We have a customer who turns heavy steel hubs on two lathes standing side by side. They run the machines themselves, two shifts a day, and pay for every repair. They want a wall-mounted six-axis arm that loads both lathes from above. The floor in front has to stay clear for people. The loading hatches are 1.9 m apart; the arm must get from one to the other in 1.5 s and enter each at the same angle. The hubs weigh up to 28 kg and are picked up by a bore of about 55 mm. A part must stay gripped if the air fails.

Payload at the tool flange is 50 kg, gripper included. I need 1.7 m from shoulder to wrist, at least 150°/s at the arm's joints, and repeatability within 0.1 mm. The wrist must take 206 N m on axes four and five and 127 N m on axis six. The tool flange is ISO 9409-1-100, so they can fit their own tools. There is 400 V three-phase and 6 bar air, and coolant mist everywhere, so IP54. We get 5 m of wall, good for 2 tonnes in all. If the control fails at full speed, the thing has to stop without wrecking itself. Their fitters should be able to take off a worn wrist without stripping the rest of the arm.

Plan on 150 a year, at a build cost under €45,000 each without the control cabinet. We're a machine builder with our own machine shop, and we buy castings in. Two limits: nothing over about 3 m long goes on our mills, and we can't hone or lap gear teeth after hardening.

# The design

**Two hatches, one angle of entry**

A fixed arm midway between the hatches would have to reach √(1.7² + 0.95²) = 1.95 m, and would enter both at a slant. A floor track takes the floor. A gantry ram needs its whole stroke again as free height above the beam. So the first axis is a carriage on a wall beam, and five rotary joints hang from its side.

The links are 870 mm, then 1,016 mm with a 170 mm offset: 870 + √(1,016² + 170²) = 1,900 mm to the wrist centre. The carriage has 2,430 mm between buffers, of which 2,200 mm is used.

**A beam that must not twist**

With the arm stretched out, the moving parts put about 6.7 kN m of twist into the beam. The beam is a 550 x 350 x 10 mm box in S355, on three wall plates at most 2,330 mm apart. Its torsion constant is 4 x (540 x 340)² x 10 / 1,760 = 7.7 x 10⁸ mm⁴, so the twist moves the wrist about 0.17 mm. The same plate as an open section would be over a thousand times softer.

Two size 45 profile rails lie 390 mm apart. About the rails the moment is 5.4 kN m, which puts 14 kN on each. The arm stands nearer one pair of blocks, which takes 65%, so the worst block sees about 9 kN at rest.

The beam is too long for our mills. We weld on thick strips, stress-relieve and straighten the beam, then grind both rail seats, the rack seat and the shoulders in one holding, outside if our shop has no 4.4 m grinder. The upper rail has no shoulder and is gauged parallel to the lower one.

**Crossing in 1.5 seconds**

About 630 kg moves. A ball screw of 40 mm lead would turn at 2,300 rpm for the 1.53 m/s that this takes, but one with a 36 mm core and 2.6 m between fixed bearings whirls near 1,500 rpm. A rack has no such limit.

A 30 N m motor with an 8:1 gearbox and a 120 mm pinion gives 3.7 kN continuously and 2.36 m/s at 3,000 rpm. At 3,700 / 630 = 5.9 m/s², the crossing takes 1.9/2.36 + 2.36/5.9 = 1.2 s. The gearbox slides 0.5 mm each way to set backlash. A lubricator feeds the four blocks and a felt wheel on the pinion, which suits two shifts.

A runaway brings 630 x 2.36²/2 = 1,750 J, and the drive, pushing with 9 kN over 100 mm, adds 900 J, and its 8 kg rotor about 450 J. Each end has a 3,700 J hydraulic buffer. An overtravel switch trips 100 mm before it.

**Holding 50 kg at full stretch**

I estimate 116 kg for the upper arm, 78 for the elbow, 28 for the forearm and 10 for the wrist. The payload's centre lies about 330 mm beyond the wrist centre, so the shoulder holds 9.81 x (50 x 2.23 + 116 x 0.4 + 78 x 0.9 + 28 x 1.4 + 10 x 1.95) = 2,810 N m. A second 30 N m motor, 28:84 gears and a 40:1 cycloidal reducer give 3,050 N m at 175°/s, and 7,600 N m for acceleration. The elbow needs about 940 N m. A 12 N m motor through 122.5:1 gives 1,200 N m, also at 175°/s.

The reducers' own bearings carry the arm, and their hollow centres pass the cables.

Base and upper arm are ductile iron. The arm's waist is 150 x 122 mm with 11 mm walls; even the full 7,600 N m gives about 35 MPa there, so stiffness decides. Aluminium in the same section would flex more than twice as much. From the elbow outward, weight costs shoulder torque, so those castings are A356.

**Wrist motors behind the elbow**

Two 5.3 kg motors moved from the elbow to the wrist would take 10.6 x 9.81 x 1.0 = 104 of the 240 N m that the shoulder has to spare, and their cables would cross the turning joints. All three wrist motors therefore sit in the elbow. Axis four is driven through gears and a 69:1 reducer. Axis five runs through a tube in the forearm, and axis six through a 15 mm shaft inside that tube. Continuous ratings are 310, 250 and 170 N m, against 206, 206 and 127 N m.

Tube and shaft end in splines, so the wrist plugs on and is held by eight M8 screws. A worn wrist comes off whole once the conduit is unclamped and its hoses and sensor lead are disconnected.

**Gears we can't finish after hardening**

Spur gears are hobbed from 16MnCr5. Mitre flanks are finish-milled while soft. All are carburised and barrel-polished, and only their bores are ground. Hardening distortion stays in the teeth. The axis-five mitres run at 10.8 m/s at full speed, and will be louder and wear sooner than lapped ones. Unless a life sum for two shifts clears them, they need outside tooth finishing before release.

**Castings for the cost, sheet for the lids**

At 150 a year, patterns for sand casting pay back; milling the base or arm from solid would not fit €45,000. Flat covers are laser-cut. Reducers, guides, gripper and valves are catalogue items, and so are the motors but for their shortened shafts, so the customer can buy spares directly.

**Gripping from inside a bore**

Two half-round fingers, 49 mm across when shut, open inside the hub. The gripper gives 8,500 N, or 4,250 N a finger. At a friction of 0.25 the pair holds about 2,100 N. A 28 kg hub swung at full shoulder speed pulls 28 x (9.81 + 3.05² x 2.27) = 870 N. Loaded at its very tip, a finger's root sees 4,250 x 150 / 2,670 = 239 MPa, which hardened 42CrMo4 carries. A spring and a pressure-holding valve keep the grip without air.

**Cables that turn with the arm**

Power, signal and air come through an energy chain on top of the beam. Inside the arm the wires lie loose between clamps and twist at most 385° a metre. Air and sensor lines for the gripper run outside in a sliding conduit to a rotary feed-through at the flange, so axis six winds nothing up.

**Order of building and service**

The beam gets its rails and rack first, then the carriage, base, upper arm and elbow go on. Forearm and wrist are built on the bench. The harness is laid next, its clamps are closed, the remaining covers go on, and the gripper comes last. Every gear chamber has a grease inlet and outlet.

**Check against the brief**

- Clear floor: met; everything hangs on the wall. But the moving arm or a falling hub could hurt people there, so each loader ships with a safety scanner, to be fixed low on the wall or on a lathe and wired to the cabinet's stop circuit. It stops the drives before anyone comes within reach, though loading then pauses. A stopped gripper can still drop its hub, so safety-rated axis limits in the controller also keep hubs from passing over that floor. The scanner's field and these limits depend on how the lathes stand and on the measured stopping distance: I won't release a loader until both are set and proved on site. The scanner isn't in the model or its parts list yet.
- Crossing in 1.5 s: met by calculation, 1.2 s with a push of 3.7 kN. The whole arm slides, so its angle stays. The drive's 9 kN peak would put 540 N m on a gearbox rated at 450 N m, so the amplifier's current limit holds the push to 450 / 0.06 = 7,500 N. The buffers are still sized for 9 kN, in case that limit fails too.
- Reach 1.7 m: met, 1.9 m. Joint speed 150°/s: met, 175°/s at the slowest.
- Payload 50 kg: not shown yet, with only about 8% of continuous shoulder torque spare at full stretch on estimated masses. The links must be weighed and, if too heavy, the shoulder drive enlarged.
- Wrist moments: met, 310, 250 and 170 N m against 206, 206 and 127.
- Hub grip: sized with margin at 6 bar, 2,100 N against 870 N; friction, and the hold without air, to be tested. The spring must give at least 28 x 9.81 / 0.25 = 1,100 N; its maker must say.
- Repeatability 0.1 mm and IP54: to be tested; the play of rack and gears must be summed first.
- Tool flange, 400 V and 6 bar: met, 100 mm bolt circle, 400 V motors, 6 bar gripper.
- Wall length 5 m: met, 4.47 m from the end of the chain's tray to the far buffer's tail.
- 2 tonnes: not shown yet. The parts add up to about 1,810 kg, which is the specified mass, or 1,840 kg with a hub in the gripper. The first one gets weighed; with 8% spare, the beam may need thinner walls. Whether the wall takes the 6.7 kN m of twist too must be asked.
- Runaway stop: missed on axes four and five, which have software limits but no hard stops, so a runaway there can damage conduit or wrist. Both must get stops at the ends of their travel before release. Axis four makes a whole turn each way, more than a fixed stop allows, so its stop must trail round with it, at the cost of a few degrees. Missed at the shoulder too: the stretched arm has 50 x 2.23² + 116 x 0.4² + 78 x 0.9² + 28 x 1.4² + 10 x 1.95² = 423 kg m² and brings 423 x 3.05²/2 = 1,970 J, which over the 5 mm of its stop's sleeve is about 390 kN, far too much for two 12 mm dowels. Before release, shoulder and elbow, which has the same thin sleeve, must get buffers with a longer stroke, sized for the drives' push and spinning rotors as well: at the shoulder, 7,600 N m over a stroke of, say, 50 mm at 208 mm radius adds 7,600 x 50/208 = 1,830 J. This may cost some swing. On the rail the buffers have the capacity, 3,700 J against 3,100 J. With the arm stretched, 3 g puts 3 x 2,810 = 8,400 N m sideways on the shoulder's bearing, whose rating must be checked. What that stop does to the arm, and how the new stops from the shoulder to axis five take a blow, is to be tested. The model doesn't have any of these changes yet: it still lacks the stops on axes four and five, and still has the thin sleeves at shoulder and elbow instead of longer buffers.
- Wrist change: met, eight screws at the joint.
- Two shifts: reducer, gear and guide life isn't shown; it must be worked out from the customer's cycle.
- €45,000: not costed; it must be before release. Castings, sheet lids and catalogue drives serve it.

Weak spots still open: the conduit bends to about 53 mm radius at the ends of axes four and five, and will wear early if every cycle goes there, so it needs a wider loop. The sensor's soft cable loop can brush the air hose in the last 5° of the shoulder's backward swing; its tie must move.

design.py (build123d, millimetres) builds the pieces and their assembly, and ends with product, the parts list, where each made piece names the folder of its shop programs. Its other words: bodies: what moves as one, the first standing still; joins: how the copies of a body hold; joints: a tree, each at 0 in the pose drawn; stops: copies that meet at the end of a range; couples: gears, screws, belts and cables; order: each copy with the way it comes from, and how far; show: about six seconds of the product at work; stands: false if it is held, hung or bolted down; mounted: what a wall, door or bench holds; carries: the load of its use; yearly: how many are made in a year; spec: the ratings, loads, sizes and flows of such a product; drives: what moves each axis; tools: tool points with their payload; harnesses: wires and cables with their ends, holds and runs, cut to length. Part 1 of 5:

FILE: design.py
"""Six-axis top loader: a five-joint 50 kg arm, side-slung on a rack-driven carriage."""
import functools
import math
from collections import Counter
from typing import NamedTuple

from build123d import *


CUT = Mode.SUBTRACT
PITCH = {3: 0.5, 4: 0.7, 5: 0.8, 6: 1, 8: 1.25, 10: 1.5, 12: 1.75, 16: 2, 20: 2.5}  # ISO 261 coarse
TAP_DRILL = {3: 2.5, 4: 3.3, 5: 4.2, 6: 5, 8: 6.8, 10: 8.5, 12: 10.2, 16: 14, 20: 17.5}
CLEARANCE = {3: 3.4, 4: 4.5, 5: 5.5, 6: 6.6, 8: 9, 10: 11, 12: 13.5, 16: 17.5, 20: 22}  # ISO 273 medium
COUNTERBORE = {5: 10, 6: 11, 8: 15, 10: 18, 12: 20, 16: 26, 20: 36}
HEAD = {3: (5.5, 2.5), 4: (7, 3), 5: (8.5, 4), 6: (10, 5), 8: (13, 6), 10: (16, 8), 12: (18, 10), 16: (24, 14), 20: (30, 17)}  # ISO 4762 head, key
SHRINK_FIT = {18: 0.016, 30: 0.03, 50: 0.04, 100: 0.06}  # up to a diameter, its interference; a gear goes on at 170 C, on the bench, and a motor's is drawn home by the shaft's centre thread
BEARING_FIT = 0.01  # M7 in aluminium, which is warmed to take the ring
RING_FIT, SEAT_FIT = 0.007, 0.011  # a bearing's journal is ground this much over size, k5; a ground seat this much under, M6
RING_BORE = 0.004  # a ball bearing's bore is this much under size, the middle of ISO 492's 0 to 0.008
PASSED, EASED = 0.01, 0.1  # where a ring only passes, a shaft is under size: g5 under a gear, h11 elsewhere
SNUG = 0.02  # a keyed bore that goes on cold is this much over its shaft
SLIP = 0.04  # a pilot is this much under its bore: H7/h7
END_PLAY = 0.3
GASKET, SQUEEZED = 1, 0.8
LEAD_IN = 0.5
DRAFT = 1.2


class Holes(NamedTuple):
    """Like holes, sunk into a face against its normal."""
    face: Plane
    spots: list
    d: float
    depth: float
    tap: int = 0
    tap_depth: float = 0
    sink_d: float = 0
    sink: float = 0
    reamed: bool = False
    pitch: float = 0
    countersink: float = 0


class Screws(NamedTuple):
    """Like cap screws across a joint face, whose normal points to the heads. grip: metal under a head; sink: its counterbore; gasket: as squeezed."""
    face: Plane
    spots: list
    m: int
    length: float
    grip: float
    sink: float = 0
    gasket: float = 0

    def tapped(self, face=None, through=0):
        thread = math.ceil((through or self.length - self.grip) + 2 * PITCH[self.m])
        return Holes(face or self.face, self.spots, TAP_DRILL[self.m], thread + math.ceil(2 * PITCH[self.m]), self.m, thread)

    def cleared(self, face=None):
        thick = self.grip + self.sink
        return Holes((face or self.face).offset(thick), self.spots, CLEARANCE[self.m], thick + 0.5, sink_d=COUNTERBORE.get(self.m), sink=self.sink)


class Key(NamedTuple):
    """DIN 6885 A: width, height, length, depth in the shaft, depth in the hub."""
    w: float
    h: float
    length: float
    seat: float
    way: float


class Spur(NamedTuple):
    """Teeth from z = 0 to face; a motor's pinion has a hub below them. cold: it slides on, and isn't shrunk."""
    module: float
    teeth: int
    face: float
    bore: float
    key: Key
    hub_d: float = 0
    hub: float = 0
    cold: bool = False

    @property
    def set_at(self):
        return self.hub and SET_SCREW_AT - self.hub


class Mitre(NamedTuple):
    """A straight mitre gear with its apex at the origin; front, back and set_at: its faces' and its set screw's distances from there."""
    module: float
    teeth: int
    front: float
    bore: float
    key: Key
    hub_d: float
    back: float
    cold: bool = False
    set_at: float = 0


class Splines(NamedTuple):
    """Hobbed 20 degree involute splines, and the bore and depth of their socket."""
    module: float
    teeth: int
    bore: float
    deep: float

    @property
    def tip(self):
        return self.module * (self.teeth + 2)

    @property
    def root(self):
        return self.module * (self.teeth - 2.5)

    @property
    def mouth(self):
        return self.module * (self.teeth + 3)


class BoreClip(NamedTuple):
    """DIN 472: bore, thickness, the groove's diameter and width, the ring's width at its back and at its lugs, their gap and holes."""
    bore: float
    thick: float
    groove: float
    slot: float
    back: float
    lug: float
    gap: float
    hole: float


class Motor(NamedTuple):
    """A flanged AC servo: its face on z = 0, its shaft toward +z."""
    frame: float
    length: float
    flange: float
    pilot: float
    circle: float
    m: int
    shaft: float
    reach: float
    key: Key
    key_at: float
    shoulder: float


class Reducer(NamedTuple):
    """A cycloidal reducer: its mounting face on z = 0, its input toward -z. nose: bore, diameter and shoulder of an input that is stepped down."""
    d: float
    flange: float
    pilot: float
    pilot_depth: float
    barrel: float
    output_d: float
    output: float
    bore: float
    sleeve: float
    reach: float
    key: Key
    key_at: float
    nose: tuple = ()

    @property
    def gear_seat(self):
        return self.nose or (self.bore, self.sleeve, 4.1 - self.pilot_depth)


def interference(d):
    return next(tight for up_to, tight in SHRINK_FIT.items() if d <= up_to)


def ground_bore(gear):
    return gear.bore + SNUG if gear.cold else gear.bore - interference(gear.bore)


def cord(pilot):
    return 2 if pilot > 120 else 1.5


def crush(pilot):
    """The chamfer at a pilot's mouth that squeezes its O-ring by 18% and is 80% full."""
    return 1.4 * cord(pilot)


def bend_allowance(thick, angle=90):
    """For an inner radius of one thickness."""
    return math.radians(abs(angle)) * 1.38 * thick


def polar(r, angle, about=(0, 0)):
    return about[0] + r * math.cos(math.radians(angle)), about[1] + r * math.sin(math.radians(angle))


def circle_of(d, count, start=0, about=(0, 0)):
    return [polar(d / 2, start + 360 * k / count, about) for k in range(count)]


def grid(xs, ys):
    return [(x, y) for k, y in enumerate(ys) for x in list(xs)[::-1 if k % 2 else 1]]


def oblong(x0, y0, x1, y1, r=0):
    return [(x0, y0, r), (x1, y0, r), (x1, y1, r), (x0, y1, r)]


def square(size, r=0):
    return oblong(-size / 2, -size / 2, size / 2, size / 2, r)


def octagon(across, r=0):
    return [(*p, r) for p in circle_of(across / math.cos(math.pi / 8), 8, 22.5)]


def mirrored(upper):
    """A counter-clockwise outline from its upper half, which runs from right to left."""
    return upper + [(x, -y, *r) for x, y, *r in upper[::-1] if y]


def toward_x(x, y=0, z=0):
    return Plane((x, y, z), (0, 1, 0), (1, 0, 0))


def flipped(plane):
    return Plane(plane.origin, plane.x_dir, -plane.z_dir)


def moved(plane, x=0, y=0, z=0, turn=0):
    return Plane(plane.location * Pos(x, y, z) * Rot(0, 0, turn))


def centres(a, b):
    return a.module * (a.teeth + b.teeth) / 2


def mesh_turn(gear, pinion, bearing):
    """How far a pinion that lies on that bearing from its gear is turned, so that their teeth interleave."""
    return bearing + 180 + (180 + bearing * gear.teeth) / pinion.teeth


# ---- Axes
RAIL_HEIGHT = 656.7  # above the fingers' tips
SHOULDER_OUT = 460
UPPER_ARM = 870
ELBOW_OFFSET = 170
FOREARM = 1016
WRIST = 175
TRAVEL = (-1230, 1200)  # buffer to buffer; the controller stops 115 short of each, which leaves 2200
ARM_LEAN = 35
FOREARM_LEAN = 17.5
FOREARM_ROLL = -64
HAND_ROLL = 120

RAIL = Pos(0, 0, RAIL_HEIGHT)
ARM = RAIL * Pos(0, -SHOULDER_OUT, 0) * Rot(ARM_LEAN, 0, 0)
ELBOW = ARM * Pos(0, 0, UPPER_ARM) * Rot(180 - FOREARM_LEAN - ARM_LEAN, 0, 0)
GEARS = ELBOW * Pos(0, ELBOW_OFFSET, 0)
ROLL = GEARS * Rot(0, 0, FOREARM_ROLL)
BEND = ROLL * Pos(0, 0, FOREARM)
HAND = BEND * Pos(0, 0, WRIST) * Rot(0, 0, HAND_ROLL)
FRONT = Plane.XZ  # the carriage's face; its normal points away from the wall

# ---- Drives
KEY_5, KEY_8, KEY_10, KEY_12 = Key(5, 5, 12, 3, 2.3), Key(8, 7, 18, 4, 3.3), Key(10, 8, 22, 5, 3.3), Key(12, 8, 32, 5, 3.3)
LOW_KEY = Key(5, 3, 12, 1.9, 1.2)  # DIN 6885-3, for the hollow drive tube
# The motors have catalogue flanges, and shafts that are ordered short
BIG_MOTOR = Motor(174, 220, 18, 114.3, 200, 12, 32, 41, KEY_10, 27, 6)
ELBOW_MOTOR = Motor(130, 205, 14, 110, 145, 8, 24, 39, KEY_8, 27, 7)
WRIST_MOTOR = Motor(90, 185, 10, 80, 100, 6, 14, 32, KEY_5, 23, 8)
MOTOR_PILOT, MOTOR_STEP = 4, 3
J2_REDUCER = Reducer(370, 28, 310, 15, 80, 250, 88, 64, 85, 41, KEY_10, -29)
J3_REDUCER = Reducer(250, 25, 200, 25, 35, 170, 47, 64, 80, 49, KEY_8, -39)
J4_REDUCER = Reducer(185, 62, 140, 8, 62, 130, 69, 36, 46, 32, KEY_5, -25)
J5_REDUCER = Reducer(135, 46, 100, 5, 46, 96, 50, 30, 42, 28, KEY_5, -18, (20, 30, -6))
J6_REDUCER = Reducer(135, 33, 100, 5, 33, 96, 37, 0, 15, 15, KEY_5, -7, (0, 15, 2))
RAIL_PINION, FELT_PINION = Spur(4, 30, 38, 40, KEY_12), Spur(4, 18, 30, 12, None, cold=True)
J2_PINION, J2_GEAR = Spur(2.5, 28, 26, 32, KEY_10, 52, 9), Spur(2.5, 84, 24, 85, KEY_10)
J3_PINION, J3_GEAR = Spur(2, 27, 22, 24, KEY_8, 40, 10), Spur(2, 90, 20, 80, KEY_8)
J4_PINION, J4_GEAR = Spur(2, 24, 14, 14, KEY_5, 30, 42), Spur(2, 36, 14, 46, KEY_5)
J5_PINION, J5_GEAR = Spur(2, 24, 14, 14, KEY_5, 30, 26), Spur(2, 36, 13, 30, LOW_KEY, cold=True)
J6_PINION, J6_GEAR = Spur(2, 24, 14, 14, KEY_5, 30, 9.5), Spur(2, 36, 13, 15, KEY_5, cold=True)
CROSS_GEAR, LAY_GEAR = Spur(2, 48, 13, 15, KEY_5, cold=True), Spur(2, 42, 13, 15, KEY_5, cold=True)
J5_BEVEL_PINION, J5_BEVEL_GEAR = Mitre(3, 24, 27.5, 30, KEY_5, 44, 66, cold=True, set_at=58), Mitre(3, 24, 27.5, 30, KEY_5, 44, 48)
J6_MITRE = Mitre(2.5, 18, 16, 15, KEY_5, 28, 34, cold=True)
MITRE_KEY_AT, MITRE_SHAFT_END = 25, 17  # from the apex; the shaft ends inside the gear, so that its end screw clamps
END_SCREW, END_WASHER = (5, 12), (5.5, 18, 2)  # ISO 7380, ISO 7094
CIRCLIP, CIRCLIP_GROOVE = (14.3, 1), 1.1  # DIN 471 15 x 1
SPIRAL_RING, SPIRAL_GROOVE = (29, 33.4, 0.7), 0.8
HUB_CIRCLIP, PLATE_CIRCLIP = BoreClip(47, 1.75, 49.5, 1.85, 4.4, 6.4, 7.3, 2.5), BoreClip(28, 1.2, 29.4, 1.3, 2.9, 4.8, 5.4, 2)
TUBE_SPLINE, SHAFT_SPLINE = Splines(0.6, 49, 28.3, 26), Splines(0.6, 22, 12.2, 18)
SPLINE_PLAY, SPLINE_ENTRY, SPLINE_NECK = 0.08, 3, 9  # backlash; the lengths of a shaft's tapered entry, and of the neck in which the hob runs out
SET_SCREW, SET_SCREW_AT = (5, 8), 4.5  # from a hub's end
BACKLASH = 0.06  # of the module
RAIL_RATIO, J2_RATIO, J3_RATIO, J4_RATIO, J5_RATIO, J6_RATIO = 8, 40, 36.75, 69, 69, 57
SMALL_BEARING, TUBE_BEARING, NEEDLE_BEARING = (15, 28, 7), (30, 47, 9), (15, 21, 14)  # 6902, 6906, HK1514-RS
STUB_BEARING, STUB_REAR_BEARING = (15, 24, 5), (17, 26, 5)  # 6802, 6803
WAVE_WASHER, WAVE_ROOM = (21, 27, 0.3), 1.5  # 3 high when free: it loads a sliding outer ring, and takes up 0.7 either way
SMALL_SEAT, SLIDING_SEAT, TUBE_SEAT = SMALL_BEARING[1] - BEARING_FIT, SMALL_BEARING[1] + 0.01, TUBE_BEARING[1] - BEARING_FIT
PIPE_SEAL, HUB_SEAL, WRIST_SEAL, STUB_SEAL = (60, 80, 8), (32, 47, 7), (30, 42, 7), (20, 26, 4)  # lip seals, DIN 3760 form A
SPACER, SHAFT_SPACER = 4, 6  # one behind each bevel gear, picked by thickness to set the mesh
BEARING_RELIEF = 23

# ---- Beam
BEAM_X = (-2070, 2370)
BEAM_FACE, BEAM_DEEP, BEAM_HIGH, BEAM_WALL, BEAM_CORNER = 145, 350, 550, 10, 20
END_PLATE = 6
WALL_PLATE, WALL_PLATE_X = (300, 750, 20), (-1600, 730, 2150)
WALL_ANCHORS = 26, grid((-100, 0, 100), (-340, 340))  # a row of M24 above the beam and one below
WALL_SPACER = (150, 100, 5)  # box section; it makes room for the chain's tray
GUIDE_Z = (-195, 195)
GUIDE_X, GUIDE_WIDE, GUIDE_HIGH, GUIDE_PITCH = (-1825, 2335), 45, 38, 105  # size 45 profile rail
STRIP_PITCHES = 42
STRIP_LONG, STRIP_X = STRIP_PITCHES * GUIDE_PITCH, sum(BEAM_X) / 2
STRIP_BAR, STRIP_WIDE, RACK_STRIP_WIDE = 30, 100, 140
LEDGE = (6, 12)  # a bar on each strip, as the lower rail's and the rack's shoulder
# The welded beam is stress-relieved and straightened to 0.3. The seats of both rails and the rack, which lie in one plane, and both shoulders
# are then finished from end to end in one holding; the beam is longer than the mills' tables, so they are ground
SEAT_STOCK, STRIP_TOP = 0.5, BEAM_FACE - STRIP_BAR
STRIP_FACE = STRIP_TOP + SEAT_STOCK
SEAT_ROOM = 1.5  # beside a rail's or the rack's free edge
BLOCK_X, BLOCK_HIGH = (-410, 760), 60
PINION_AT = (530, 49)
RACK_TEETH, RACK_SIZE = 222, 39
RACK_PITCH = math.pi * RAIL_PINION.module
RACK_LONG = RACK_TEETH * RACK_PITCH
RACK_X = PINION_AT[0] - 112 * RACK_PITCH
RACK_Z = PINION_AT[1] + RAIL_PINION.module * RAIL_PINION.teeth / 2  # pitch line
STRIP_SPOTS = [(k + 0.5) * GUIDE_PITCH - STRIP_LONG / 2 for k in range(STRIP_PITCHES)]
SCREW_X = [STRIP_X + x for x in STRIP_SPOTS]
RACK_SCREW_Z, RACK_DOWEL_X = RACK_Z + 20, 3 * GUIDE_PITCH
RACK_DOWEL = (STRIP_X + RACK_DOWEL_X, RACK_SCREW_Z)  # at the rack's middle; the strip is drilled and reamed through the rack, once that is screwed on
CARRIAGE_X, CARRIAGE_HALF, CARRIAGE_THICK = (-515, 865), 280, STRIP_FACE - BLOCK_HIGH
# 630 kg at 2.36 m/s, with the drive still pushing, bring 2650 J: 27 kN over the stroke, and 3 g on the arm
BUFFER, BUFFER_OUT, BUFFER_NUT = (64, 191), 150, (76, 10)  # a hydraulic shock absorber of 100 stroke between two ring nuts
BUFFER_Y, STOP, STOP_Z = 85, (100, 130, 140), -72
STRIKER, STRIKER_Z = (100, 55), (-38, 132)  # its ends, from the buffers' line
STRIKER_X = (CARRIAGE_X[0] + STRIKER[0] / 2, CARRIAGE_X[1] - STRIKER[0] / 2)
STRIKER_SPOTS, STRIKER_PINS = grid((-32, 32), (-22, 22)), [(-20, 0), (20, 0)]  # two dowels on that line take the blow, 13.5 kN each
STOP_PAD_X, STOP_PAD = (-55, 205), 20  # it leads a knock into both guide strips
STOP_FACE = BEAM_FACE - STOP_PAD
STOP_X = (CARRIAGE_X[0] + TRAVEL[0] - BUFFER_OUT - STOP[0] / 2, CARRIAGE_X[1] + TRAVEL[1] + BUFFER_OUT + STOP[0] / 2)
STOP_SPOTS = grid((-28, 28), (-50, 50))
SHEET, BRACKET = 3, 4
# The unbroken lower land of the carriage's back covers an overtravel switch from 100 before the buffer; two nuts set the gap
SWITCH, SWITCH_NUT, SWITCH_GAP, SWITCH_LEAD, SWITCH_BEND, SWITCH_OUT = (12, 40), 6, 4, 100, -35, 23
SWITCH_X = (CARRIAGE_X[0] + TRAVEL[0] + SWITCH_LEAD, CARRIAGE_X[1] + TRAVEL[1] - SWITCH_LEAD)
SWITCH_FACE, SWITCH_SPOTS = Plane((0, 128, GUIDE_Z[0] - STRIP_WIDE / 2), (-1, 0, 0), (0, 0, -1)), [(-18, 0), (18, 0)]
SWITCH_SCREWS = Screws(SWITCH_FACE, [(u - x, v) for x in SWITCH_X for u, v in SWITCH_SPOTS], 6, 12, BRACKET)
TRAY_X, TRAY_Y, TRAY_HALF, TRAY_LIP = (-2080, 960), 330, 252, 34
BLOCK_SPOTS = grid((-40, 40), (-50, 50))
GUIDE_SCREWS = Screws(FRONT.offset(-STRIP_FACE), [(x, z) for z in GUIDE_Z for x in SCREW_X if x > GUIDE_X[0]], 12, 35, 21, 17)
RACK_SCREWS = Screws(GUIDE_SCREWS.face, [(x, RACK_SCREW_Z) for x in SCREW_X if 0 < x - RACK_X < RACK_LONG], 10, 40, RACK_SIZE - 12, 12)
STOP_SCREWS = Screws(FRONT.offset(-STOP_FACE), [(x + u, STOP_Z + v) for x in STOP_X for u, v in STOP_SPOTS], 16, 130, 111, 19)
TRAY_FACE, PLUG_WELDS = moved(Plane.XY, 0, TRAY_Y, BEAM_HIGH / 2), grid(range(-1900, 901, 400), (-130, 110))
EARTH_WASHER, EARTH_LUG = (8.4, 15, 0.8), 1.2  # DIN 6798 A; its teeth cut through the paint
EARTH_SCREW = Screws(TRAY_FACE, [(1000, 100)], 8, 12, EARTH_WASHER[2] + EARTH_LUG)
BLOCK_SCREWS = Screws(FRONT.offset(-CARRIAGE_THICK), [(x + u, z + v) for x, z in grid(BLOCK_X, GUIDE_Z) for u, v in BLOCK_SPOTS], 12, 45, 30, 8)
BLOCK_DOWELS = [(x + u, GUIDE_Z[0] + 64) for x in BLOCK_X for u in (-35, 35)]  # the carriage rests on the lower blocks' reference sides
STRIKER_SCREWS = Screws(flipped(BLOCK_SCREWS.face), [(x + u, v - STOP_Z) for x in STRIKER_X for u, v in STRIKER_SPOTS], 10, 65, STRIKER[1] - 11, 11)
STRIKER_DOWELS = [(x + u, v - STOP_Z) for x in STRIKER_X for u, v in STRIKER_PINS]

# ---- Carriage
POCKET, POCKET_DEEP = (60, 56), 22
BACK_POCKETS = [*(oblong(x0, z0, x1, z1, 20) for x0, x1 in ((-255, -95), (-75, 85), (155, 385)) for z0, z1 in ((-255, -10), (10, 255))),
                oblong(-405, -115, -275, 115, 20), oblong(670, -95, 755, 115, 20), oblong(405, -255, 650, -90, 20), oblong(405, 185, 680, 255, 20)]
CARRIAGE_WEB = 23
EDGE_RECESSES, EDGE_RECESS_Z, EDGE_RECESS_DEEP = ((-240, 60), (180, 658)), -218, 6  # along the lower edge, beside the base's feet
GEARBOX_PILOT, GEARBOX_CIRCLE, GEARBOX_LONG, GEARBOX_SHAFT = 130, 210, 210, 60
MESH_PLAY = 0.5  # the pilot slides this far up and down in its slot, to set the backlash before the screws are tightened
GEARBOX_FACE = moved(flipped(FRONT), PINION_AT[0], -PINION_AT[1])
GEARBOX_SCREWS = Screws(FRONT, circle_of(GEARBOX_CIRCLE, 8, 22.5, PINION_AT), 10, 40, 16)
RAIL_MOTOR_FACE = moved(GEARBOX_FACE, z=-GEARBOX_LONG)
PINION_Y = STRIP_FACE - RACK_SIZE - 1
FELT_AXLE = Screws(flipped(BLOCK_SCREWS.face), [(PINION_AT[0] - centres(RAIL_PINION, FELT_PINION), -PINION_AT[1])], 10, 15, 0)
FELT_Y = PINION_Y + (RAIL_PINION.face - FELT_PINION.face) / 2

# ---- Base
J2_FACE = toward_x(-30, -SHOULDER_OUT)
BASE_HALF, BASE_WALL, FOOT, RING_D = 197, 11, 48, 404
BASE_PLAN = [(-296, -20), (-326, -152), (-78, -581), (-34, -581), (-34, -226), (48, -212), (140, -45), (140, -20)]
BASE_FACETS = [((-327, -158, 68), (-295, -216, 198), (-256, -45, 198)), ((-184, -405, 198), (-75, -595, 114), (-50, -480, 198))]
FOOT_PLAN = mirrored([(164, 0, 0), (158, 270, 22), (76, 270, 22), (72, 190, 14), (-252, 190, 14), (-256, 270, 22), (-330, 270, 22), (-334, 125, 30), (-302, 60, 30)])
FOOT_SCREWS = Screws(FRONT, grid((-300, 120), (-235, 235)), 20, 70, 38, 12)
FOOT_DOWELS = [(-280, -190), (120, 190)]
JACK_HOLES = Holes(FRONT.offset(FOOT), [(-314, -172), (-314, 172)], 10.2, 32, 12, 26)
TOE_HOLES = Holes(FRONT.offset(FOOT), [(-268, -235), (88, -235)], 6.8, 20, 8, 16)
COVER_FACE = Plane((-187, -401, 0), (*polar(1, -60), 0), (*polar(1, 210), 0))
COVER_PLAN = mirrored([(222, 110, 12), (5, 194, 30), (-213, 194, 12), (-280, 68, 20)])
COVER_RIM, COVER_THICK, COVER_WALL, SPOT_FACE = 26, 8, 6, (16, 1.5)
COVER_WEDGE = ((-226, 198), (36, 84), 216, 106)  # its foot and its ridge along the cover, its height, its half width
COVER_SCREWS = Screws(COVER_FACE, mirrored([(210, 33), (210, 100), (106, 141), (0, 181), (-101, 181), (-205, 181), (-266, 62)]), 6, 20, COVER_THICK - SPOT_FACE[1], SPOT_FACE[1], SQUEEZED)
J2_WALL, J2_CHAMBER, J2_POCKET = 58, (220, 44), (80, 44)
J2_MOTOR_FACE = moved(J2_FACE, centres(J2_GEAR, J2_PINION), 0, -J2_WALL)
BUMPER = (40, 50, 26)  # a polyurethane sleeve on each hard stop
STOP_FOOT, STOP_FOOT_HIGH = oblong(186, -62, 229, 98, 6), 30  # it passes under the arm's lugs
BUMPER_AT = (207, 18)
BUMPER_SCREWS = Screws(J2_FACE, [BUMPER_AT], 16, 80, STOP_FOOT_HIGH + BUMPER[2])
STOP_FOOT_SCREWS = Screws(J2_FACE, [(BUMPER_AT[0], BUMPER_AT[1] + v) for v in (-60, 60)], 16, 40, 13, 17)
STOP_FOOT_DOWELS = [(BUMPER_AT[0], BUMPER_AT[1] + v) for v in (-34, 34)]
RING_EAR, RING_EAR_HOLE = (oblong(-62, -24, -34, 24, 6), 246), 222  # its section and its reach under the ring
PANEL_FACE = Plane.XY.offset(202)
PANEL_PLAN = [(-276, -212, 10), (34, -212, 10), (112, -56, 10), (-246, -56, 10)]
PANEL_RIM, PANEL_THICK = 18, 6
PANEL_SCREWS = Screws(PANEL_FACE, [(-264, -203), (-115, -203), (28, -203), (96, -65), (-70, -65), (-238, -65)], 6, 16, PANEL_THICK, gasket=SQUEEZED)
OUTLET_FACE = toward_x(125, -100, -140)

# ---- Upper arm; a row: along it, inner and outer side, half width
ARM_ROWS = [(0, 52, 132, 168), (110, 60, 170, 142), (200, 81, 207, 109), (330, 112, 240, 82), (470, 134, 256, 75), (600, 141, 258, 79), (740, 141, 252, 92), (870, 140, 246, 106)]
ARM_CORNER, ARM_DRAFT = 13, 1.5
ARM_PAD, ARM_PAD_HIGH, ARM_PAD_HOLES = oblong(-48, 416, 48, 540), 3, [(25, 449), (25, 487)]  # on the inner side, for a user's fittings
ARM_TOOTH, ARM_TOOTH_Z = [(62, 0), (64, -38, 6), (94, -86), (100, -86), (100, 16), (92, 16)], (226, 248)  # J2 is mastered against it
ARM_WALL = 11
HUB_AXIS, HEAD_AXIS = toward_x(0), toward_x(0, 0, UPPER_ARM)
HUB_SEAT, HUB_WEB, HUB_CAP, HUB_MOUTH = 58, 83, 190, 216
HEAD_FACE, HEAD_SEAT, HEAD_WEB, HEAD_CAP, HEAD_MOUTH = 132, 142, 162, 258, 170
HUB_FACE, HUB_SKIRT = 1, (318, 53)
HUB_SKIN = [(0, HUB_FACE), (175, HUB_FACE), (175, 138, 16), (132, 144, 8), (130, HUB_CAP), (0, HUB_CAP)]
HUB_ROOM = [(0, HUB_WEB), (HUB_MOUTH / 2 - 3, HUB_WEB), (112, 76, 4), (162, 76, 8), (162, 126, 8), (HUB_MOUTH / 2, 132, 8), (HUB_MOUTH / 2, HUB_CAP + 10), (0, HUB_CAP + 10)]
HEAD_SKIN = [(0, HEAD_FACE), (118, HEAD_FACE), (118, 250, 10), (104, 253), (103, HEAD_CAP), (0, HEAD_CAP)]
HEAD_ROOM = [(0, HEAD_WEB), (HEAD_MOUTH / 2 - 3, HEAD_WEB), (89, 156, 4), (106, 156, 8), (106, 234, 8), (HEAD_MOUTH / 2, 236, 6), (HEAD_MOUTH / 2, HEAD_CAP + 10), (0, HEAD_CAP + 10)]
STOP_LUGS, LUG_RADIUS, LUG_SIDE = (132, 49), 211, 44
LUG_BACK = 121  # the bearing of the front lug's back; the rear lug slopes into the hub
HEAD_LUG = (204.8, 172, 135, 165)  # bearing of its face, reach, inner and outer side; the elbow's stop meets it at one end, the arm's flank at the other
J2_CASE_SCREWS = Screws(J2_FACE, circle_of(340, 18, 10)[1:-1], 12, 35, 15, 13)  # none over the motor's pinion
J2_ARM_SCREWS = Screws(HUB_AXIS.offset(HUB_SEAT), circle_of(180, 10), 16, 50, HUB_WEB - HUB_SEAT)
J3_ARM_SCREWS = Screws(HEAD_AXIS.offset(HEAD_SEAT), circle_of(140, 10), 12, 40, HEAD_WEB - HEAD_SEAT)
HUB_CAP_SCREWS = Screws(HUB_AXIS.offset(HUB_CAP), circle_of(238, 6), 6, 16, 6, gasket=SQUEEZED)
HEAD_CAP_SCREWS = Screws(HEAD_AXIS.offset(HEAD_CAP), circle_of(188, 6), 6, 16, 5, gasket=SQUEEZED)
PIPE_BORE, PIPE_FLANGE = 52, (80, 4)
PIPE_NOSE = (56, 5)  # small diameter and length of the cone that opens the seal's lip, to DIN 3760
PIPE_BUSH = [(22, -12), (PIPE_BORE / 2 - 1, -12), (PIPE_BORE / 2, -10), (PIPE_BORE / 2, 0), (29.5, 0), (29.5, 6, 2), (22, 6, 5)]  # it rounds each mouth of a cable way

# ---- Elbow: outlines in y and z
ELBOW_HALF, ELBOW_WALL, POD_X, POD_RIM, LID = 115, 8, -182, 17, 5
ELBOW_SIDE = [(274, 92, 10), (-20, 92, 0), (-128, 104, 24), (-146, 50, 60), (-138, -120, 120), (-110, -206, 36), (24, -242, 24), (241, -157, 14), (274, -98, 24)]
POD_SIDE = [(-22, 62, 30), (-108, 70, 24), (-123, -25, 100), (-129, -118, 100), (-103, -199, 30), (20, -232, 24), (68, -176, 50), (66, -84, 60)]
J3_FACE = toward_x(95)
J3_WALL, J3_CHAMBER, J3_POCKET, J3_RECESS, J3_MOTOR_BEARING = 67, (190, 52), (64, 41), 262, 255
J3_MOTOR_FACE = moved(J3_FACE, *polar(centres(J3_GEAR, J3_PINION), J3_MOTOR_BEARING), -J3_WALL, J3_MOTOR_BEARING)
MOTOR_WAY = square(ELBOW_MOTOR.frame + 3, ELBOW_MOTOR.frame / 6 + 1.5)
J3_CASE_SCREWS = Screws(J3_FACE, circle_of(228, 16, J3_MOTOR_BEARING + 11.25), 8, 40, 25)
ELBOW_STOP_AT, ELBOW_STOP_SHANK, ELBOW_STOP_COLLAR = polar(153, 26), (30, 42), 20
ELBOW_STOP_FACE, ELBOW_STOP_BOSS = toward_x(ELBOW_HALF, *ELBOW_STOP_AT), oblong(105, 38, 158, 90, 8)
POD_SCREWS = Screws(flipped(toward_x(POD_X)), [(-28, -50), (-96, -56), (-113, 25), (-118, 118), (-93, 189), (15, 219), (56, 171), (55, 86), (12, 13)], 6, 16, LID, gasket=SQUEEZED)
HATCH_FACE = Plane((0, 139, -201), (1, 0, 0), (0, *polar(1, -68.5)))
HATCH_PLAN, HATCH_RIM = oblong(-92, -88, 92, 88, 30), 18
HATCH_SCREWS = Screws(HATCH_FACE, [*grid((-83, 83), (-45, 45)), (0, 79), (0, -79)], 6, 16, LID, gasket=SQUEEZED)

# ---- Wrist drive, along the forearm's axis
PLATE_Z, CASE_Z, CASE_FLANGE, J4_Z = 98, 113, 15, 180
CASE_PLAN = [(115, 113, 16), (-115, 113, 16), (-115, -72, 20), (-88, -122, 20), (22, -122, 20), (115, -20, 20)]
CASE_SCREWS = Screws(Plane.XY.offset(PLATE_Z), [(102, 100), (0, 103), (-102, 100), (-105, 0), (-90, -82), (-25, -112), (105, -10)], 8, 45, CASE_Z + CASE_FLANGE - 2 - PLATE_Z)  # on spot faces
CASE_DOWELS = [(60, 98), (-96, -50)]
MOTOR_BEARINGS = {"J4": 40, "J5": 140, "J6": 244}
MOTOR_SPOTS = {axis: polar(centres(J4_GEAR, J4_PINION), bearing) for axis, bearing in MOTOR_BEARINGS.items()}
GEAR_Z = {"J4": 148, "J5": 132, "J6": 115.5}
TUBE_GEAR_Z = GEAR_Z["J5"] + J5_PINION.face - J5_GEAR.face
MOTOR_WINDOW = [(95, 88, 10), (-95, 88, 10), (-95, -11, 10), (-76, -13, 4), (-76, -103, 10), (23, -103, 10), (23, -11, 6), (95, -11, 10)]
PINION_POCKET, GEAR_POCKET = 56, 84
WRIST_MOTOR_SCREWS = Screws(flipped(Plane.XY.offset(PLATE_Z)), [p for x, y in MOTOR_SPOTS.values() for p in circle_of(WRIST_MOTOR.circle, 4, 45, (x, -y)) if math.hypot(*p) > 25], 6, 20, WRIST_MOTOR.flange)
J4_CASE_SCREWS = Screws(Plane.XY.offset(J4_Z), circle_of(164, 8, MOTOR_BEARINGS["J4"] + 22.5), 8, 65, 51, 11)
HUB_Z, TUBE_Z, HUB_D = 245, 296, 170
HUB_PILOT, NECK_PILOT, SPIGOT = 120, 63, 4  # they centre the forearm on its hub and the wrist on the forearm
J4_HUB_SCREWS = Screws(Plane.XY.offset(J4_Z + J4_REDUCER.output), circle_of(96, 8), 10, 50, 35, 12 + SPIGOT)
FOREARM_SCREWS = Screws(Plane.XY.offset(TUBE_Z), circle_of(152, 12), 8, 35, 19)
FOREARM_DOWELS, NECK_DOWELS = circle_of(152, 2, 15), circle_of(109, 2)
NECK_Z = -160  # from the wrist centre
FOREARM_END = FOREARM + NECK_Z
FOREARM_SKIN = [(0, TUBE_Z), (85, TUBE_Z), (85, 315), (67, 315), (63, 345, 100), (62, 400, 300), (62, 660, 400), (56, 740, 400), (56, 818, 12), (63, 828, 5), (63, FOREARM_END), (0, FOREARM_END)]
FOREARM_ROOM = [(0, 280), (52, 280), (52, 350), (54, 400), (54, 660, 400), (48, 740, 400), (48, 800, 20), (20, 836, 6), (20, 870), (0, 870)]
FOREARM_RIBS, FOREARM_BOSS = ((750, 39), (832, 44)), (oblong(-61, 371, -37, 395, 12), 36)  # the ribs are the corners of a square: its height and half width at each end
GUIDE_PAD, PAD_BEARING = Plane((0, -67, 667), (1, 0, 0), (0, -1, 0)), 45
EYE_SCREWS = Screws(GUIDE_PAD, [(-14, -6), (14, -6)], 6, 12, BRACKET)
# The wrist plugs in: its quill and stub take the long shafts in splined sockets, with 2 to spare for tolerance and warmth.
# The tube enters 8 before the shaft, and centres it
QUILL_END, STUB_END, SPLINE_SPARE = -233, -206, 2
SHAFT_BEARING_Z = GEAR_Z["J6"] - SHAFT_SPACER - SMALL_BEARING[2]
SHAFT_Z = (SHAFT_BEARING_Z - 2.3, FOREARM + STUB_END + SHAFT_SPLINE.deep - SPLINE_SPARE)
DRIVE_TUBE_Z = (TUBE_GEAR_Z - 2.5, FOREARM + QUILL_END + TUBE_SPLINE.deep - SPLINE_SPARE)
NEEDLE_DEPTHS = (32, 150)  # from the tube's ends: the first lies past the gear and its key; the shaft's longest span is 510, and whirls at twice its top speed

# ---- Wrist, about its centre; the bend axis is x
NECK_LAND, NECK_END = 91.6, NECK_Z - SPIGOT
NECK_SKIN = [(0, NECK_Z), (63, NECK_Z), (63, -140), (NECK_LAND / 2, -140), (NECK_LAND / 2, -134), (44, -120, 60), (44, -84, 100), (41.5, -54, 40), (45.5, -32, 30), (45.5, 0), (0, 0)]
BARREL_SKIN = [(0, -40), (50, -40), (50, 35, 8), (57, 43.5), (68, 45), (68, 58), (0, 58)]
J5_FACE, BARREL_BORE = toward_x(58), 84
SIDE_FACE, SIDE_DEEP, SIDE_FLOOR = Plane((-95, 0, 0), (0, 0, 1), (-1, 0, 0)), 58, 49
SIDE_PLAN = mirrored([(103, 0, 30), (84, 50, 14), (20, 56, 100), (-52, 50, 14), (-76, 0, 30)])
SIDE_POCKET = mirrored([(84, 0, 20), (72, 38, 14), (10, 42, 100), (-44, 40, 14), (-60, 0, 20)])
SIDE_SCREWS = Screws(SIDE_FACE, mirrored([(93, 0), (79, 43), (20, 49), (-47, 44), (-66, 0)]), 5, 16, LID, gasket=SQUEEZED)
CUP_FACE, CUP_PILOT = SIDE_FACE.offset(-SIDE_FLOOR), 50
CUP_SCREWS = Screws(CUP_FACE, circle_of(63, 4, 45), 5, 12, 5)
NECK_SCREWS = Screws(Plane.XY.offset(NECK_Z), circle_of(109, 8, 22.5), 8, 35, 20)
NECK_SEAT = -J5_BEVEL_PINION.back - SPACER
J5_CASE_SCREWS = Screws(J5_FACE, circle_of(122, 12, 15), 6, 50, 38, 8)
SWING_X, SWING_FLOOR = (106, 144), 127
SWING_SIDE = [(57, 147, 42), (-57, 147, 42), (-57, 76, 11), (-75, 66, 8), (-75, -75, 75), (75, -75, 75), (75, 66, 8), (57, 76, 11)]
LAY_Z = centres(CROSS_GEAR, LAY_GEAR)
SWING_POCKETS = (((0, 0), 106), ((0, LAY_Z), 92))
SWING_GEAR_X = 128
J5_ARM_SCREWS = Screws(J5_FACE.offset(J5_REDUCER.output), circle_of(72, 8, 22.5), 8, 25, 10, 9)
BRIDGE_SCREWS = Screws(toward_x(SWING_X[0]), grid((-29, 29), (82, 108)), 8, 30, 12, 9)
BRIDGE_DOWELS = [(-12, 113), (12, 113)]
SWING_SCREWS = Screws(toward_x(SWING_X[1]), [(33, 130), (-33, 130), (-56, 50), (-58, -22), (0, -62), (58, -22), (56, 50)], 5, 16, LID, gasket=SQUEEZED)
J6_Z = 122
J6_BELLY, J6_CHAMBER = (30.5, -32.5, 41), (26, -24.5, 36.5)  # radius, from and to in x
J6_RAKE_X, J6_RAKE = 20, 15  # ahead of the lay shaft's gear the belly rises at this angle, to clear the wrist's neck at both ends of J5
J6_RELIEF = 52  # milled in the cast wall round the reducer's gear
J6_BOSS = 38  # from the middle to the face of the grease outlet
J6_STEPS = [(106, mirrored([(110, 43, 0), (74, 43, 11), (40, 68, 30), (-68, 68, 66)])),
            (72, mirrored([(110, 42, 0), (80, 42, 6), (62, 30, 11), (38, 30, 0)]))]  # each outline reaches down to its z
J6_CASE_SCREWS = Screws(Plane.XY.offset(J6_Z), circle_of(122, 12, 15), 6, 40, 26, 7)
BEARING_X = J6_MITRE.back + SHAFT_SPACER

# ---- Hand, from the tool face
FLANGE_D, FLANGE_THICK, FLANGE_BORE, FLANGE_CIRCLE = 125, 16, 63, 100  # ISO 9409-1-100
FLANGE_SCREWS = Screws(Plane.XY.offset(-FLANGE_THICK), circle_of(79, 12, 15), 6, 20, 9, 7)
FLANGE_DOWELS = circle_of(FLANGE_CIRCLE, 2)
ADAPTER_NECK, ADAPTER_HIGH = 14, 26
ADAPTER_SCREWS = Screws(Plane.XY, [p for k, p in enumerate(circle_of(FLANGE_CIRCLE, 12)) if k % 6], 8, 30, 16, 10)
GRIPPER_D, GRIPPER_TOP, JAW_TOP, TOP_JAW, FINGER, FINGER_GAP, STROKE = 205, 88, 116, (92, 55, 28), (49, 150), 0.5, 18
GRIPPER_SCREWS = Screws(Plane.XY.offset(ADAPTER_HIGH), grid((-48, 48), (-58, 58)), 8, 50, 39, 23)  # reached through the shut jaws
GRIPPER_FLAT, GRIPPER_END = 80, 112
JAW_SCREWS = Screws(Plane.XY.offset(JAW_TOP), [(44, 0), (72, 0)], 10, 30, 17, 11)
FINGER_BLEND, FINGER_TIP = 4, (28, 22)


def motor_screws(motor, face, length):
    return Screws(flipped(face), circle_of(motor.circle, 4, 45), motor.m, length, motor.flange)


RAIL_MOTOR_SCREWS = motor_screws(BIG_MOTOR, RAIL_MOTOR_FACE, 35)
J2_MOTOR_SCREWS = motor_screws(BIG_MOTOR, J2_MOTOR_FACE, 30)
J3_MOTOR_SCREWS = motor_screws(ELBOW_MOTOR, J3_MOTOR_FACE, 25)

# ---- Cable ways and fittings
ARM_BUNDLE, RAIL_BUNDLE, CLIP_LEGS, POST, GLAND_HIGH = 22, 12, 2.2, 30, 32
CHAIN_RADIUS, CHAIN_X, CHAIN_END = 200, (-410, -510), (100, 70, 140)  # its fixed and its towed end
CHAIN_LINKS, CHAIN_PITCH, CHAIN_THICK = 31, 67, 56
CHAIN_LINES = {"power": (35, 27), "signal": (78, 12), "air": (118, 20)}  # height in the chain, diameter
CHAIN_ANCHOR = moved(TRAY_FACE, CHAIN_X[0], CHAIN_RADIUS, SHEET)
CHAIN_TOW = moved(TRAY_FACE, CHAIN_X[1], -CHAIN_RADIUS, SHEET + 2)
ANCHOR_SCREWS = Screws(Plane(TRAY_FACE.origin + (CHAIN_X[0], TRAY_HALF + SHEET, 0), (-1, 0, 0), (0, 1, 0)), [(-30, 24), (30, 24)], 8, 20, SHEET)
TOW_X, TOW_FOOT, TOW_NECK = (-408, -315), 257, (320, 350)  # its upright, and the neck from there to the wing, above the tray's lip
TOW_FLAP, TOW_CRANK = 28, 60  # the flap leans back under the hoses; the wing is cranked back to the chain's end
TOW_FOLD, TOW_TOP = TOW_NECK[1] + 6, 406  # the flap's fold and its edge, in the flat
# Each line is tied over that edge, through a slot, so that its arch stays beside the way of the elbow when the arm leans back: its place, its rise and its turn toward the base
TOW_TIES = {"power": (-325, 55, 20), "signal": (-350, 10, 45), "air": (-375, 0, 30)}
TIE_SLOTS = [oblong(x - 4, TOW_TOP - 13, x + 4, TOW_TOP - 7, 2) for x in range(-375, -330, 20)]
TOW_SCREWS = Screws(flipped(BLOCK_SCREWS.face), [(x, -268) for x in (-393, -362, -331)], 8, 20, BRACKET)
TOW_FACE = BLOCK_SCREWS.face.offset(-BRACKET)
CHAIN_SCREWS = Screws(FRONT.offset(CHAIN_END[1] / 2 - CHAIN_TOW.origin.Y), [(-474, 352), (-474, 378)], 8, 20, BRACKET)
TYPE_PLATE = oblong(-43, -67, 43, 67, 3)
TYPE_PLATE_SCREWS = Screws(moved(FRONT, -455, -8), grid((-37, 37), (-61, 61)), 3, 8, 1)
JUNCTION_SCREWS = Screws(moved(FRONT, -328, -35), [(5, -14), (5, 14)], 5, 30, 20)
DISTRIBUTOR = (30, 64, 20)  # on the carriage's back
DISTRIBUTOR_SCREWS = Screws(moved(flipped(BLOCK_SCREWS.face), -265, 20), [(0, -10), (0, 10)], 5, 30, DISTRIBUTOR[2])
GREASE_WAY, GREASE_BUNDLE, GREASE_PITCH = Holes(JUNCTION_SCREWS.face, [(-5, 0)], 20, CARRIAGE_WEB + 2), 8, 20
GREASE_CLIP_SCREWS = Screws(flipped(BLOCK_SCREWS.face), [(x, 50) for x in (-85, 120, 410, 630)], 6, 12, CLIP_LEGS)

PANEL_TOP = PANEL_FACE.offset(SQUEEZED + PANEL_THICK)
SOCKET_SPOTS, SOCKET_HIGH, HOODS = {"signal": (-220, -150), "power": (-158, -134)}, 29, {"signal": 60, "power": 95}
HOOD_HALF = {"signal": 36.5, "power": 60}  # housings of size 10B and 24B
SOCKET_HOLES = {line: grid((-16, 16), (-half - 5, half + 5)) for line, half in HOOD_HALF.items()}
HOOD_PINS = {line: [(14.5 - half, 12), (half - 14.5, 12)] for line, half in HOOD_HALF.items()}
SOCKET_SCREWS = Screws(PANEL_TOP, [(x + u, y + v) for line, (x, y) in SOCKET_SPOTS.items() for u, v in SOCKET_HOLES[line]], 4, 10, 5)
HOSE_SPOT, COUPLING_HIGH, LUBRICATOR_SPOT, BATTERY_SPOT = (-95, -150), 150, (-25, -160), (5, -94)
BATTERY_BUSH_D, BATTERY_BUSH = 12, 8  # it takes the leads through the panel, in an O-ring
BATTERY_SCREWS = Screws(moved(PANEL_TOP, *BATTERY_SPOT), [(-67, 0), (67, 0)], 4, 10, 5)
BOARD, BOARD_DROP = (86, 50, 1.6), 10
BOARD_SCREWS = Screws(flipped(moved(PANEL_FACE, -28, -162, SQUEEZED - BOARD_DROP)), grid((-38, 38), (-20, 20)), 3, 6, BOARD[2])
AXES = ("J1", "J2", "J3", "J4", "J5", "J6")
ENCODER_NETS = {axis: ("+5V", f"{axis}_RQ", f"{axis}_NRQ", "VBAT", "GND", "SHIELD") for axis in AXES}
TRUNK_NETS = ("ENC_24V", "ENC_24V", *(net for nets in ENCODER_NETS.values() for net in nets[1:3]), "GND", "GND", "SHIELD", "SHIELD")
ENCODER_CABLE = 7  # the J1 encoder's, which runs outside
OUTLET_HOLES = Holes(OUTLET_FACE, [(0, 18)], 23.5, 60, 25, 14, pitch=1.5), Holes(OUTLET_FACE, [(0, -16)], 14.5, 60, 16, 14, pitch=1.5)  # a gland for each cable

RAIL_CLIP_SCREWS = Screws(FRONT, [(320, -205), (450, -205)], 6, 12, CLIP_LEGS)
ENCODER_CLIP_SCREWS = Screws(FRONT.offset(-EDGE_RECESS_DEEP), [(240, -242), (455, -242)], 6, 12, CLIP_LEGS)
BASE_POST = Screws(flipped(J2_FACE.offset(-J2_WALL)), [(22, -84)], 6, 10, 0)
HUB_POST = Screws(HUB_AXIS.offset(HUB_WEB), [(42, 24)], 6, 10, 0)
ARM_EARTH_SCREW = EARTH_SCREW._replace(face=HUB_POST.face, spots=[(-54, -15)])
HEAD_POST = Screws(HEAD_AXIS.offset(HEAD_WEB), [(0, -70)], 6, 10, 0)
ELBOW_POST, ELBOW_POST_BOSS = Screws(flipped(J3_FACE.offset(-J3_WALL - 10)), [(12, 42)], 6, 10, 0), 16  # its clip's screw is reached through the pod
BASE_CLIP_SCREW, HUB_CLIP_SCREW, HEAD_CLIP_SCREW, ELBOW_CLIP_SCREW = ARM_CLIP_SCREWS = [
    Screws(post.face.offset(high), post.spots, 6, 10, CLIP_LEGS) for post, high in ((BASE_POST, 2 * POST), (HUB_POST, 3 * POST), (HEAD_POST, POST), (ELBOW_POST, 3 * POST))]
ELBOW_OUTSIDE = flipped(toward_x(-ELBOW_HALF))
BLANKING_SCREW = Screws(ELBOW_OUTSIDE, [(99, 151)], 6, 10, 0)

SERVICE_BEND, CONDUIT, CONDUIT_SPOT = -316, 31, (140, 57)  # on the service plate's flange: along it, above the elbow's side
SERVICE_FACE, SERVICE_PAD = ELBOW_OUTSIDE.offset(2), [(88, -68, 8), (258, -68, 8), (258, 54, 8), (133, 54, 8), (88, 18, 8)]  # a milled pad under the plate
VALVE_Y, VALVE_HIGH, VALVE_FOOT = (-66, 52), 72, 8
VALVE_BOX, VALVE_SLICES, VALVE_SLICE = oblong(194, VALVE_Y[0], 232, VALVE_Y[1], 4), (140, 161, 182), 19  # the I/O module; the valves beside it, and their width
SERVICE_SCREWS = Screws(SERVICE_FACE, [(246, 15), (246, -50)], 8, 20, BRACKET + VALVE_FOOT)
TAG_SCREWS, TAG = Screws(moved(SERVICE_FACE, 161, -191, BRACKET), [(0, -19), (0, 19)], 3, 6, 1), oblong(-19, -24, 19, 24, 2)
VALVE_INLETS, VALVE_WAY = [(110, 0), (146, 0)], 18  # its socket and its air port lie in its back, each over a hole of its own

VALVE_RING = (21, 5)  # round each, an O-ring lies in a hole of the plate, squeezed 20% between the pad and the box
VALVE_SCREWS = Screws(SERVICE_FACE, grid((143, 212), (-58, 44)), 5, 25, BRACKET + 14)
EYE_BEND, EYE_HIGH, GROMMET, GUIDE_RING = 14, 78, (CONDUIT, 44), (56, 66)  # bore and hole


def radial(radius, bearing, z, rise=0):
    return Plane((*polar(radius, bearing), z), (*polar(1, bearing + 90), 0), (*polar(1, bearing), math.tan(math.radians(rise))))


END_BLOCK_SCREWS = Screws(radial(GRIPPER_END, 0, 0), [(-24, 82), (24, 82)], 5, 16, 8, 9)
# The conduit ends on the swing arm. A rotary feed-through round the tool flange takes air and signal on to the gripper, so that J6 winds nothing up
SWIVEL_D, SWIVEL_TRACK, SWIVEL_Z = 162, 142, (-19, -0.5, 0)  # from the tool face: the stator's ends, and the back of the rotor's flange
SWIVEL_SCREWS = Screws(Plane.XY.offset(ADAPTER_NECK), circle_of(146, 4), 5, 16, 6, 6)
PORT_PITCH, PUSH_IN = 19, 16
PORT_PAIR = [(PORT_PITCH / 2, 0), (-PORT_PITCH / 2, 0)]  # open, shut
SWING_FLANK = Plane((0, SWING_SIDE[0][0], 0), (0, 0, 1), (0, 1, 0))  # the conduit arm lies on it, carries the clamp and keeps the stator from turning
CONDUIT_ARM_PLAN = [(83, 128, 6), (83, 96, 4), (174, 96, 4), (174, 126, 4)]
CONDUIT_ARM_SCREWS, STATOR_SCREWS = Screws(SWING_FLANK, [(91, 116), (103, 116)], 6, 16, 6), Screws(SWING_FLANK, [(165, 105), (165, 119)], 6, 16, 6)
CONDUIT_FOLD, CONDUIT_EAR, CONDUIT_LEAN = moved(Plane.XY, 123, 163, turn=-35), (-14, 28, 66), 45  # the clamp on this ear leans, so that J5 bends the conduit least
CONDUIT_SEAT = Plane(CONDUIT_FOLD.location * Pos(0, 2 * CONDUIT_ARM_SCREWS.grip, -CONDUIT_ARM_SCREWS.grip) * Rot(-90, 0, 0))
CONDUIT_CLIP_SCREW = Screws(Plane(SWING_FLANK.location * CONDUIT_SEAT.location), [(17, 24)], 6, 10, CLIP_LEGS)
STATOR_PORTS, STATOR_GLAND = Plane(moved(CONDUIT_CLIP_SCREW.face, 38, 78, 23, -CONDUIT_LEAN).location * Rot(90, 0, 0)), (0, -17)
ROTOR_PORTS, ROTOR_GLAND = Plane((-26, -111, ADAPTER_NECK + PUSH_IN), (-1, 0, 0), (0, 0, 1)), (-1.5 * PORT_PITCH, 0)
GRIPPER_PORTS, GRIPPER_GLAND = Plane((26, -111, 77), (0, 0, 1), (-1, 0, 0)), (-1.5 * PORT_PITCH, 0)
# The conduit slides in its eye. Its slack lies behind the wrist, and is enough for a whole turn of J4 each way
CONDUIT_LONG = 1320
ROLL_MIDDLE = -60


def grease_hole(face, radius, bearing, z, depth, thread=12):
    """A tapped way into a gear chamber, radial to the face's normal."""
    return Holes(Plane(face.location * Rot(0, 0, bearing) * Pos(radius + 1, 0, z) * Rot(0, 90, 0)), [(0, 0)], 9, depth + 1, 10, thread, pitch=1)


# Each gear chamber has an inlet and an outlet; wrist body and swing arm share one chamber
BASE_GREASE = [*(grease_hole(J2_FACE, RING_D / 2, bearing, -22, 94) for bearing in (240, 120)), grease_hole(moved(Plane.XY, J2_FACE.origin.X, -SHOULDER_OUT - 148), 49, 180, 0, 35)]
ELBOW_GREASE = [grease_hole(J3_FACE, 128, bearing, -39, 35) for bearing in (115, 75)]
CASE_GREASE = [grease_hole(Plane.XY, 94, bearing, 145, 54) for bearing in (320, 192)]
WRIST_GREASE = [*(grease_hole(Plane.YZ, 50, bearing, x, 14) for bearing, x in ((198, 22), (162, 22), (126, 22), (90, 0))),
                grease_hole(Plane.XY, 42, 90, -J5_BEVEL_PINION.set_at, 20)]  # the last two are in line with the stub's end screw and the pinion's set screw
SWING_GREASE = grease_hole(Plane.YZ, 75, 0, 133, 24)
J6_GREASE = [grease_hole(Plane.XY, -J6_BELLY[1] - 0.7, 180, LAY_Z, 17, 15), grease_hole(moved(Plane.XY, 26), J6_BOSS, 90, LAY_Z + 6, 16)]  # the first is in line with the lay shaft's end screw


# ---- Features
def corners(points):
    """Each corner (x, y, radius) of a closed outline as its arc: start, middle, end and radius, negative for a right turn."""
    arcs = []
    for before, (x, y, *r), after in zip(points[-1:] + points[:-1], points, points[1:] + points[:1]):
        at, r = Vector(x, y), r[0] if r else 0
        back, on = (Vector(*before[:2]) - at).normalized(), (Vector(*after[:2]) - at).normalized()
        half = math.radians(back.get_angle(on)) / 2
        ends = (at + back * (r / math.tan(half)), at + (back + on).normalized() * (r / math.sin(half) - r), at + on * (r / math.tan(half))) if r else (at,) * 3
        arcs.append((*((p.X, p.Y) for p in ends), math.copysign(r, on.cross(back).Z)))
    return arcs


def inset(points, by):
    """A counter-clockwise outline, moved inward."""
    out = []
    for before, (x, y, *r), after in zip(points[-1:] + points[:-1], points, points[1:] + points[:1]):
        a, b = Vector(before[1] - y, x - before[0]).normalized(), Vector(y - after[1], after[0] - x).normalized()
        step = (a + b) * (by / (1 + a.dot(b)))
        out.append((x + step.X, y + step.Y, max(r[0] - by * math.copysign(1, a.cross(b).Z), 6) if r and r[0] else 0))
    return out


def sketch(points):
    arcs = corners(points)
    with BuildSketch() as drawn:
        with BuildLine():
            for (start, middle, end, r), following in zip(arcs, arcs[1:] + arcs[:1]):
                if r:
                    ThreePointArc(start, middle, end)
                if math.dist(end, following[0]) > 1e-6:
                    Line(end, following[0])
        make_face()
    return drawn.sketch.face()


def prism(plane, points, z0, z1, mode=Mode.ADD):
    extrude(plane.offset(z0) * sketch(points), amount=z1 - z0, dir=plane.z_dir, mode=mode)


def drafted(plane, points, z0, z1, mode=Mode.ADD, draft=DRAFT, at=((0, 0),)):
    """A prism that narrows from z0 to z1."""
    foot = plane.offset(z0)
    if z1 < z0:
        foot, points, at = flipped(foot), [(x, -y, *r) for x, y, *r in points[::-1]], from_behind(at)
    with BuildPart() as block:
        extrude(sketch(points), amount=abs(z1 - z0), taper=draft)
    with Locations(foot), Locations(*at):
        add(block.part, mode=mode)


def turned(profile, plane=Plane.XY, mode=Mode.ADD):
    """Revolves a half section of (radius, height) corners about the plane's normal."""
    revolve(Plane(plane.origin, plane.x_dir, -plane.y_dir) * sketch(profile), Axis(plane.origin, plane.z_dir), mode=mode)


def disc(plane, d, z0, z1, mode=Mode.ADD, at=((0, 0),)):
    with Locations(plane.offset((z0 + z1) / 2)), Locations(*at):
        Cylinder(d / 2, abs(z1 - z0), mode=mode)


def seat(plane, d, depth, at=(0, 0), sealed=False):
    """A flat-bottomed bore into a face, with its lead-in; if sealed, that holds an O-ring."""
    edge = crush(d) if sealed else LEAD_IN
    turned([(0, -depth), (d / 2, -depth), (d / 2, -edge), (d / 2 + edge, 0), (0, 0)], moved(plane, *at), CUT)


def drill(*rows):
    for row in rows:
        r = row.d / 2
        wide, deep = (row.tap / 2, row.tap_depth) if row.tap else (row.sink_d / 2, row.sink) if row.sink else (r, 0)
        mouth = [(r, -deep), (wide, -deep)] if deep else []
        if row.countersink:
            wide, mouth = row.countersink / 2, [(r, r - row.countersink / 2)]
        with BuildPart() as cutter:
            turned([(0, -row.depth - r * math.tan(math.radians(20))), (r, -row.depth), *mouth, (wide, 0), (0, 0)])
        with Locations(row.face), Locations(*row.spots):
            add(cutter.part, mode=CUT)


def dowel_holes(face, spots, d=8, depth=12):
    return Holes(face, spots, d, depth, reamed=True)


def from_behind(spots):
    return [(x, -y) for x, y in spots]


def broken(profile, size=LEAD_IN):
    """A counter-clockwise half section with its square outer corners chamfered."""
    out = []
    for before, at, after in zip(profile[-1:] + profile[:-1], profile, profile[1:] + profile[:1]):
        back, on = ((Vector(*p) - Vector(*at)).normalized() for p in (before, after))
        sharp = at[0] > 0 and on.cross(back).Z > 0.999 and abs(back.X * back.Y) < 1e-6
        out += [(at[0] + way.X * size, at[1] + way.Y * size) for way in (back, on)] if sharp else [at]
    return out


def ring(bore, d, z0, z1):
    return [(bore / 2, z0), (d / 2, z0), (d / 2, z1), (bore / 2, z1)]


def key_plan(key, at=0):
    return oblong(-key.w / 2, at - key.length / 2, key.w / 2, at + key.length / 2, key.w / 2)


def keyseat(key, d, at):
    prism(Plane.YZ, key_plan(key, at), d / 2 - key.seat, d / 2, CUT)


def keyway(gear, z0, z1):
    prism(Plane.XY, oblong(0, -gear.key.w / 2, gear.bore / 2 + gear.key.way, gear.key.w / 2), z0, z1, CUT)


def stepped(lands):
    """The outside of a shaft from its lands, each a diameter and its ends; a cone joins two that don't meet."""
    return [(d / 2, z) for d, *ends in lands for z in ends]


def shaft_profile(lands, bore=0, edge=LEAD_IN):
    return broken([(bore / 2, lands[0][1]), *stepped(lands), (bore / 2, lands[-1][-1])], edge)


def journal(bearing, z):
    return bearing[0] + RING_FIT, z, z + bearing[2]


def spline_lands(spline, end):
    neck, start = spline.root - 0.1, end - spline.deep
    return (neck, start - SPLINE_NECK, start), (spline.tip, start + SPLINE_ENTRY, end - SPLINE_ENTRY), (neck, end)


def spline_hole(spline):
    radii = (spline.bore / 2 - 0.1, spline.module * spline.teeth / 2, spline.tip / 2 + spline.module / 4)
    flank = [polar(r, half_tooth(spline.module, spline.teeth, r) + math.degrees(SPLINE_PLAY / 2 / r)) for r in radii]
    with BuildSketch(mode=Mode.PRIVATE) as space:
        with BuildLine():
            ThreePointArc(flank)
            ThreePointArc(from_behind(flank))
            for x, y in flank[::2]:
                Line((x, y), (x, -y))
        make_face()
    with BuildSketch(mode=Mode.PRIVATE) as hole:
        Circle(spline.bore / 2)
        with PolarLocations(0, spline.teeth, 180):  # a space lies opposite the keyseat
            add(space.sketch)
    return hole.sketch.face()


def spline_socket(spline, end):
    extrude(Plane.XY.offset(end) * spline_hole(spline), amount=spline.deep, dir=(0, 0, 1), mode=CUT)


def ring_grooves(*grooves):
    for d, *ends in grooves:
        turned(ring(d, d + 10, *ends), mode=CUT)


def end_hole(face):
    return Screws(face, [(0, 0)], *END_SCREW, END_WASHER[2] + 1).tapped()
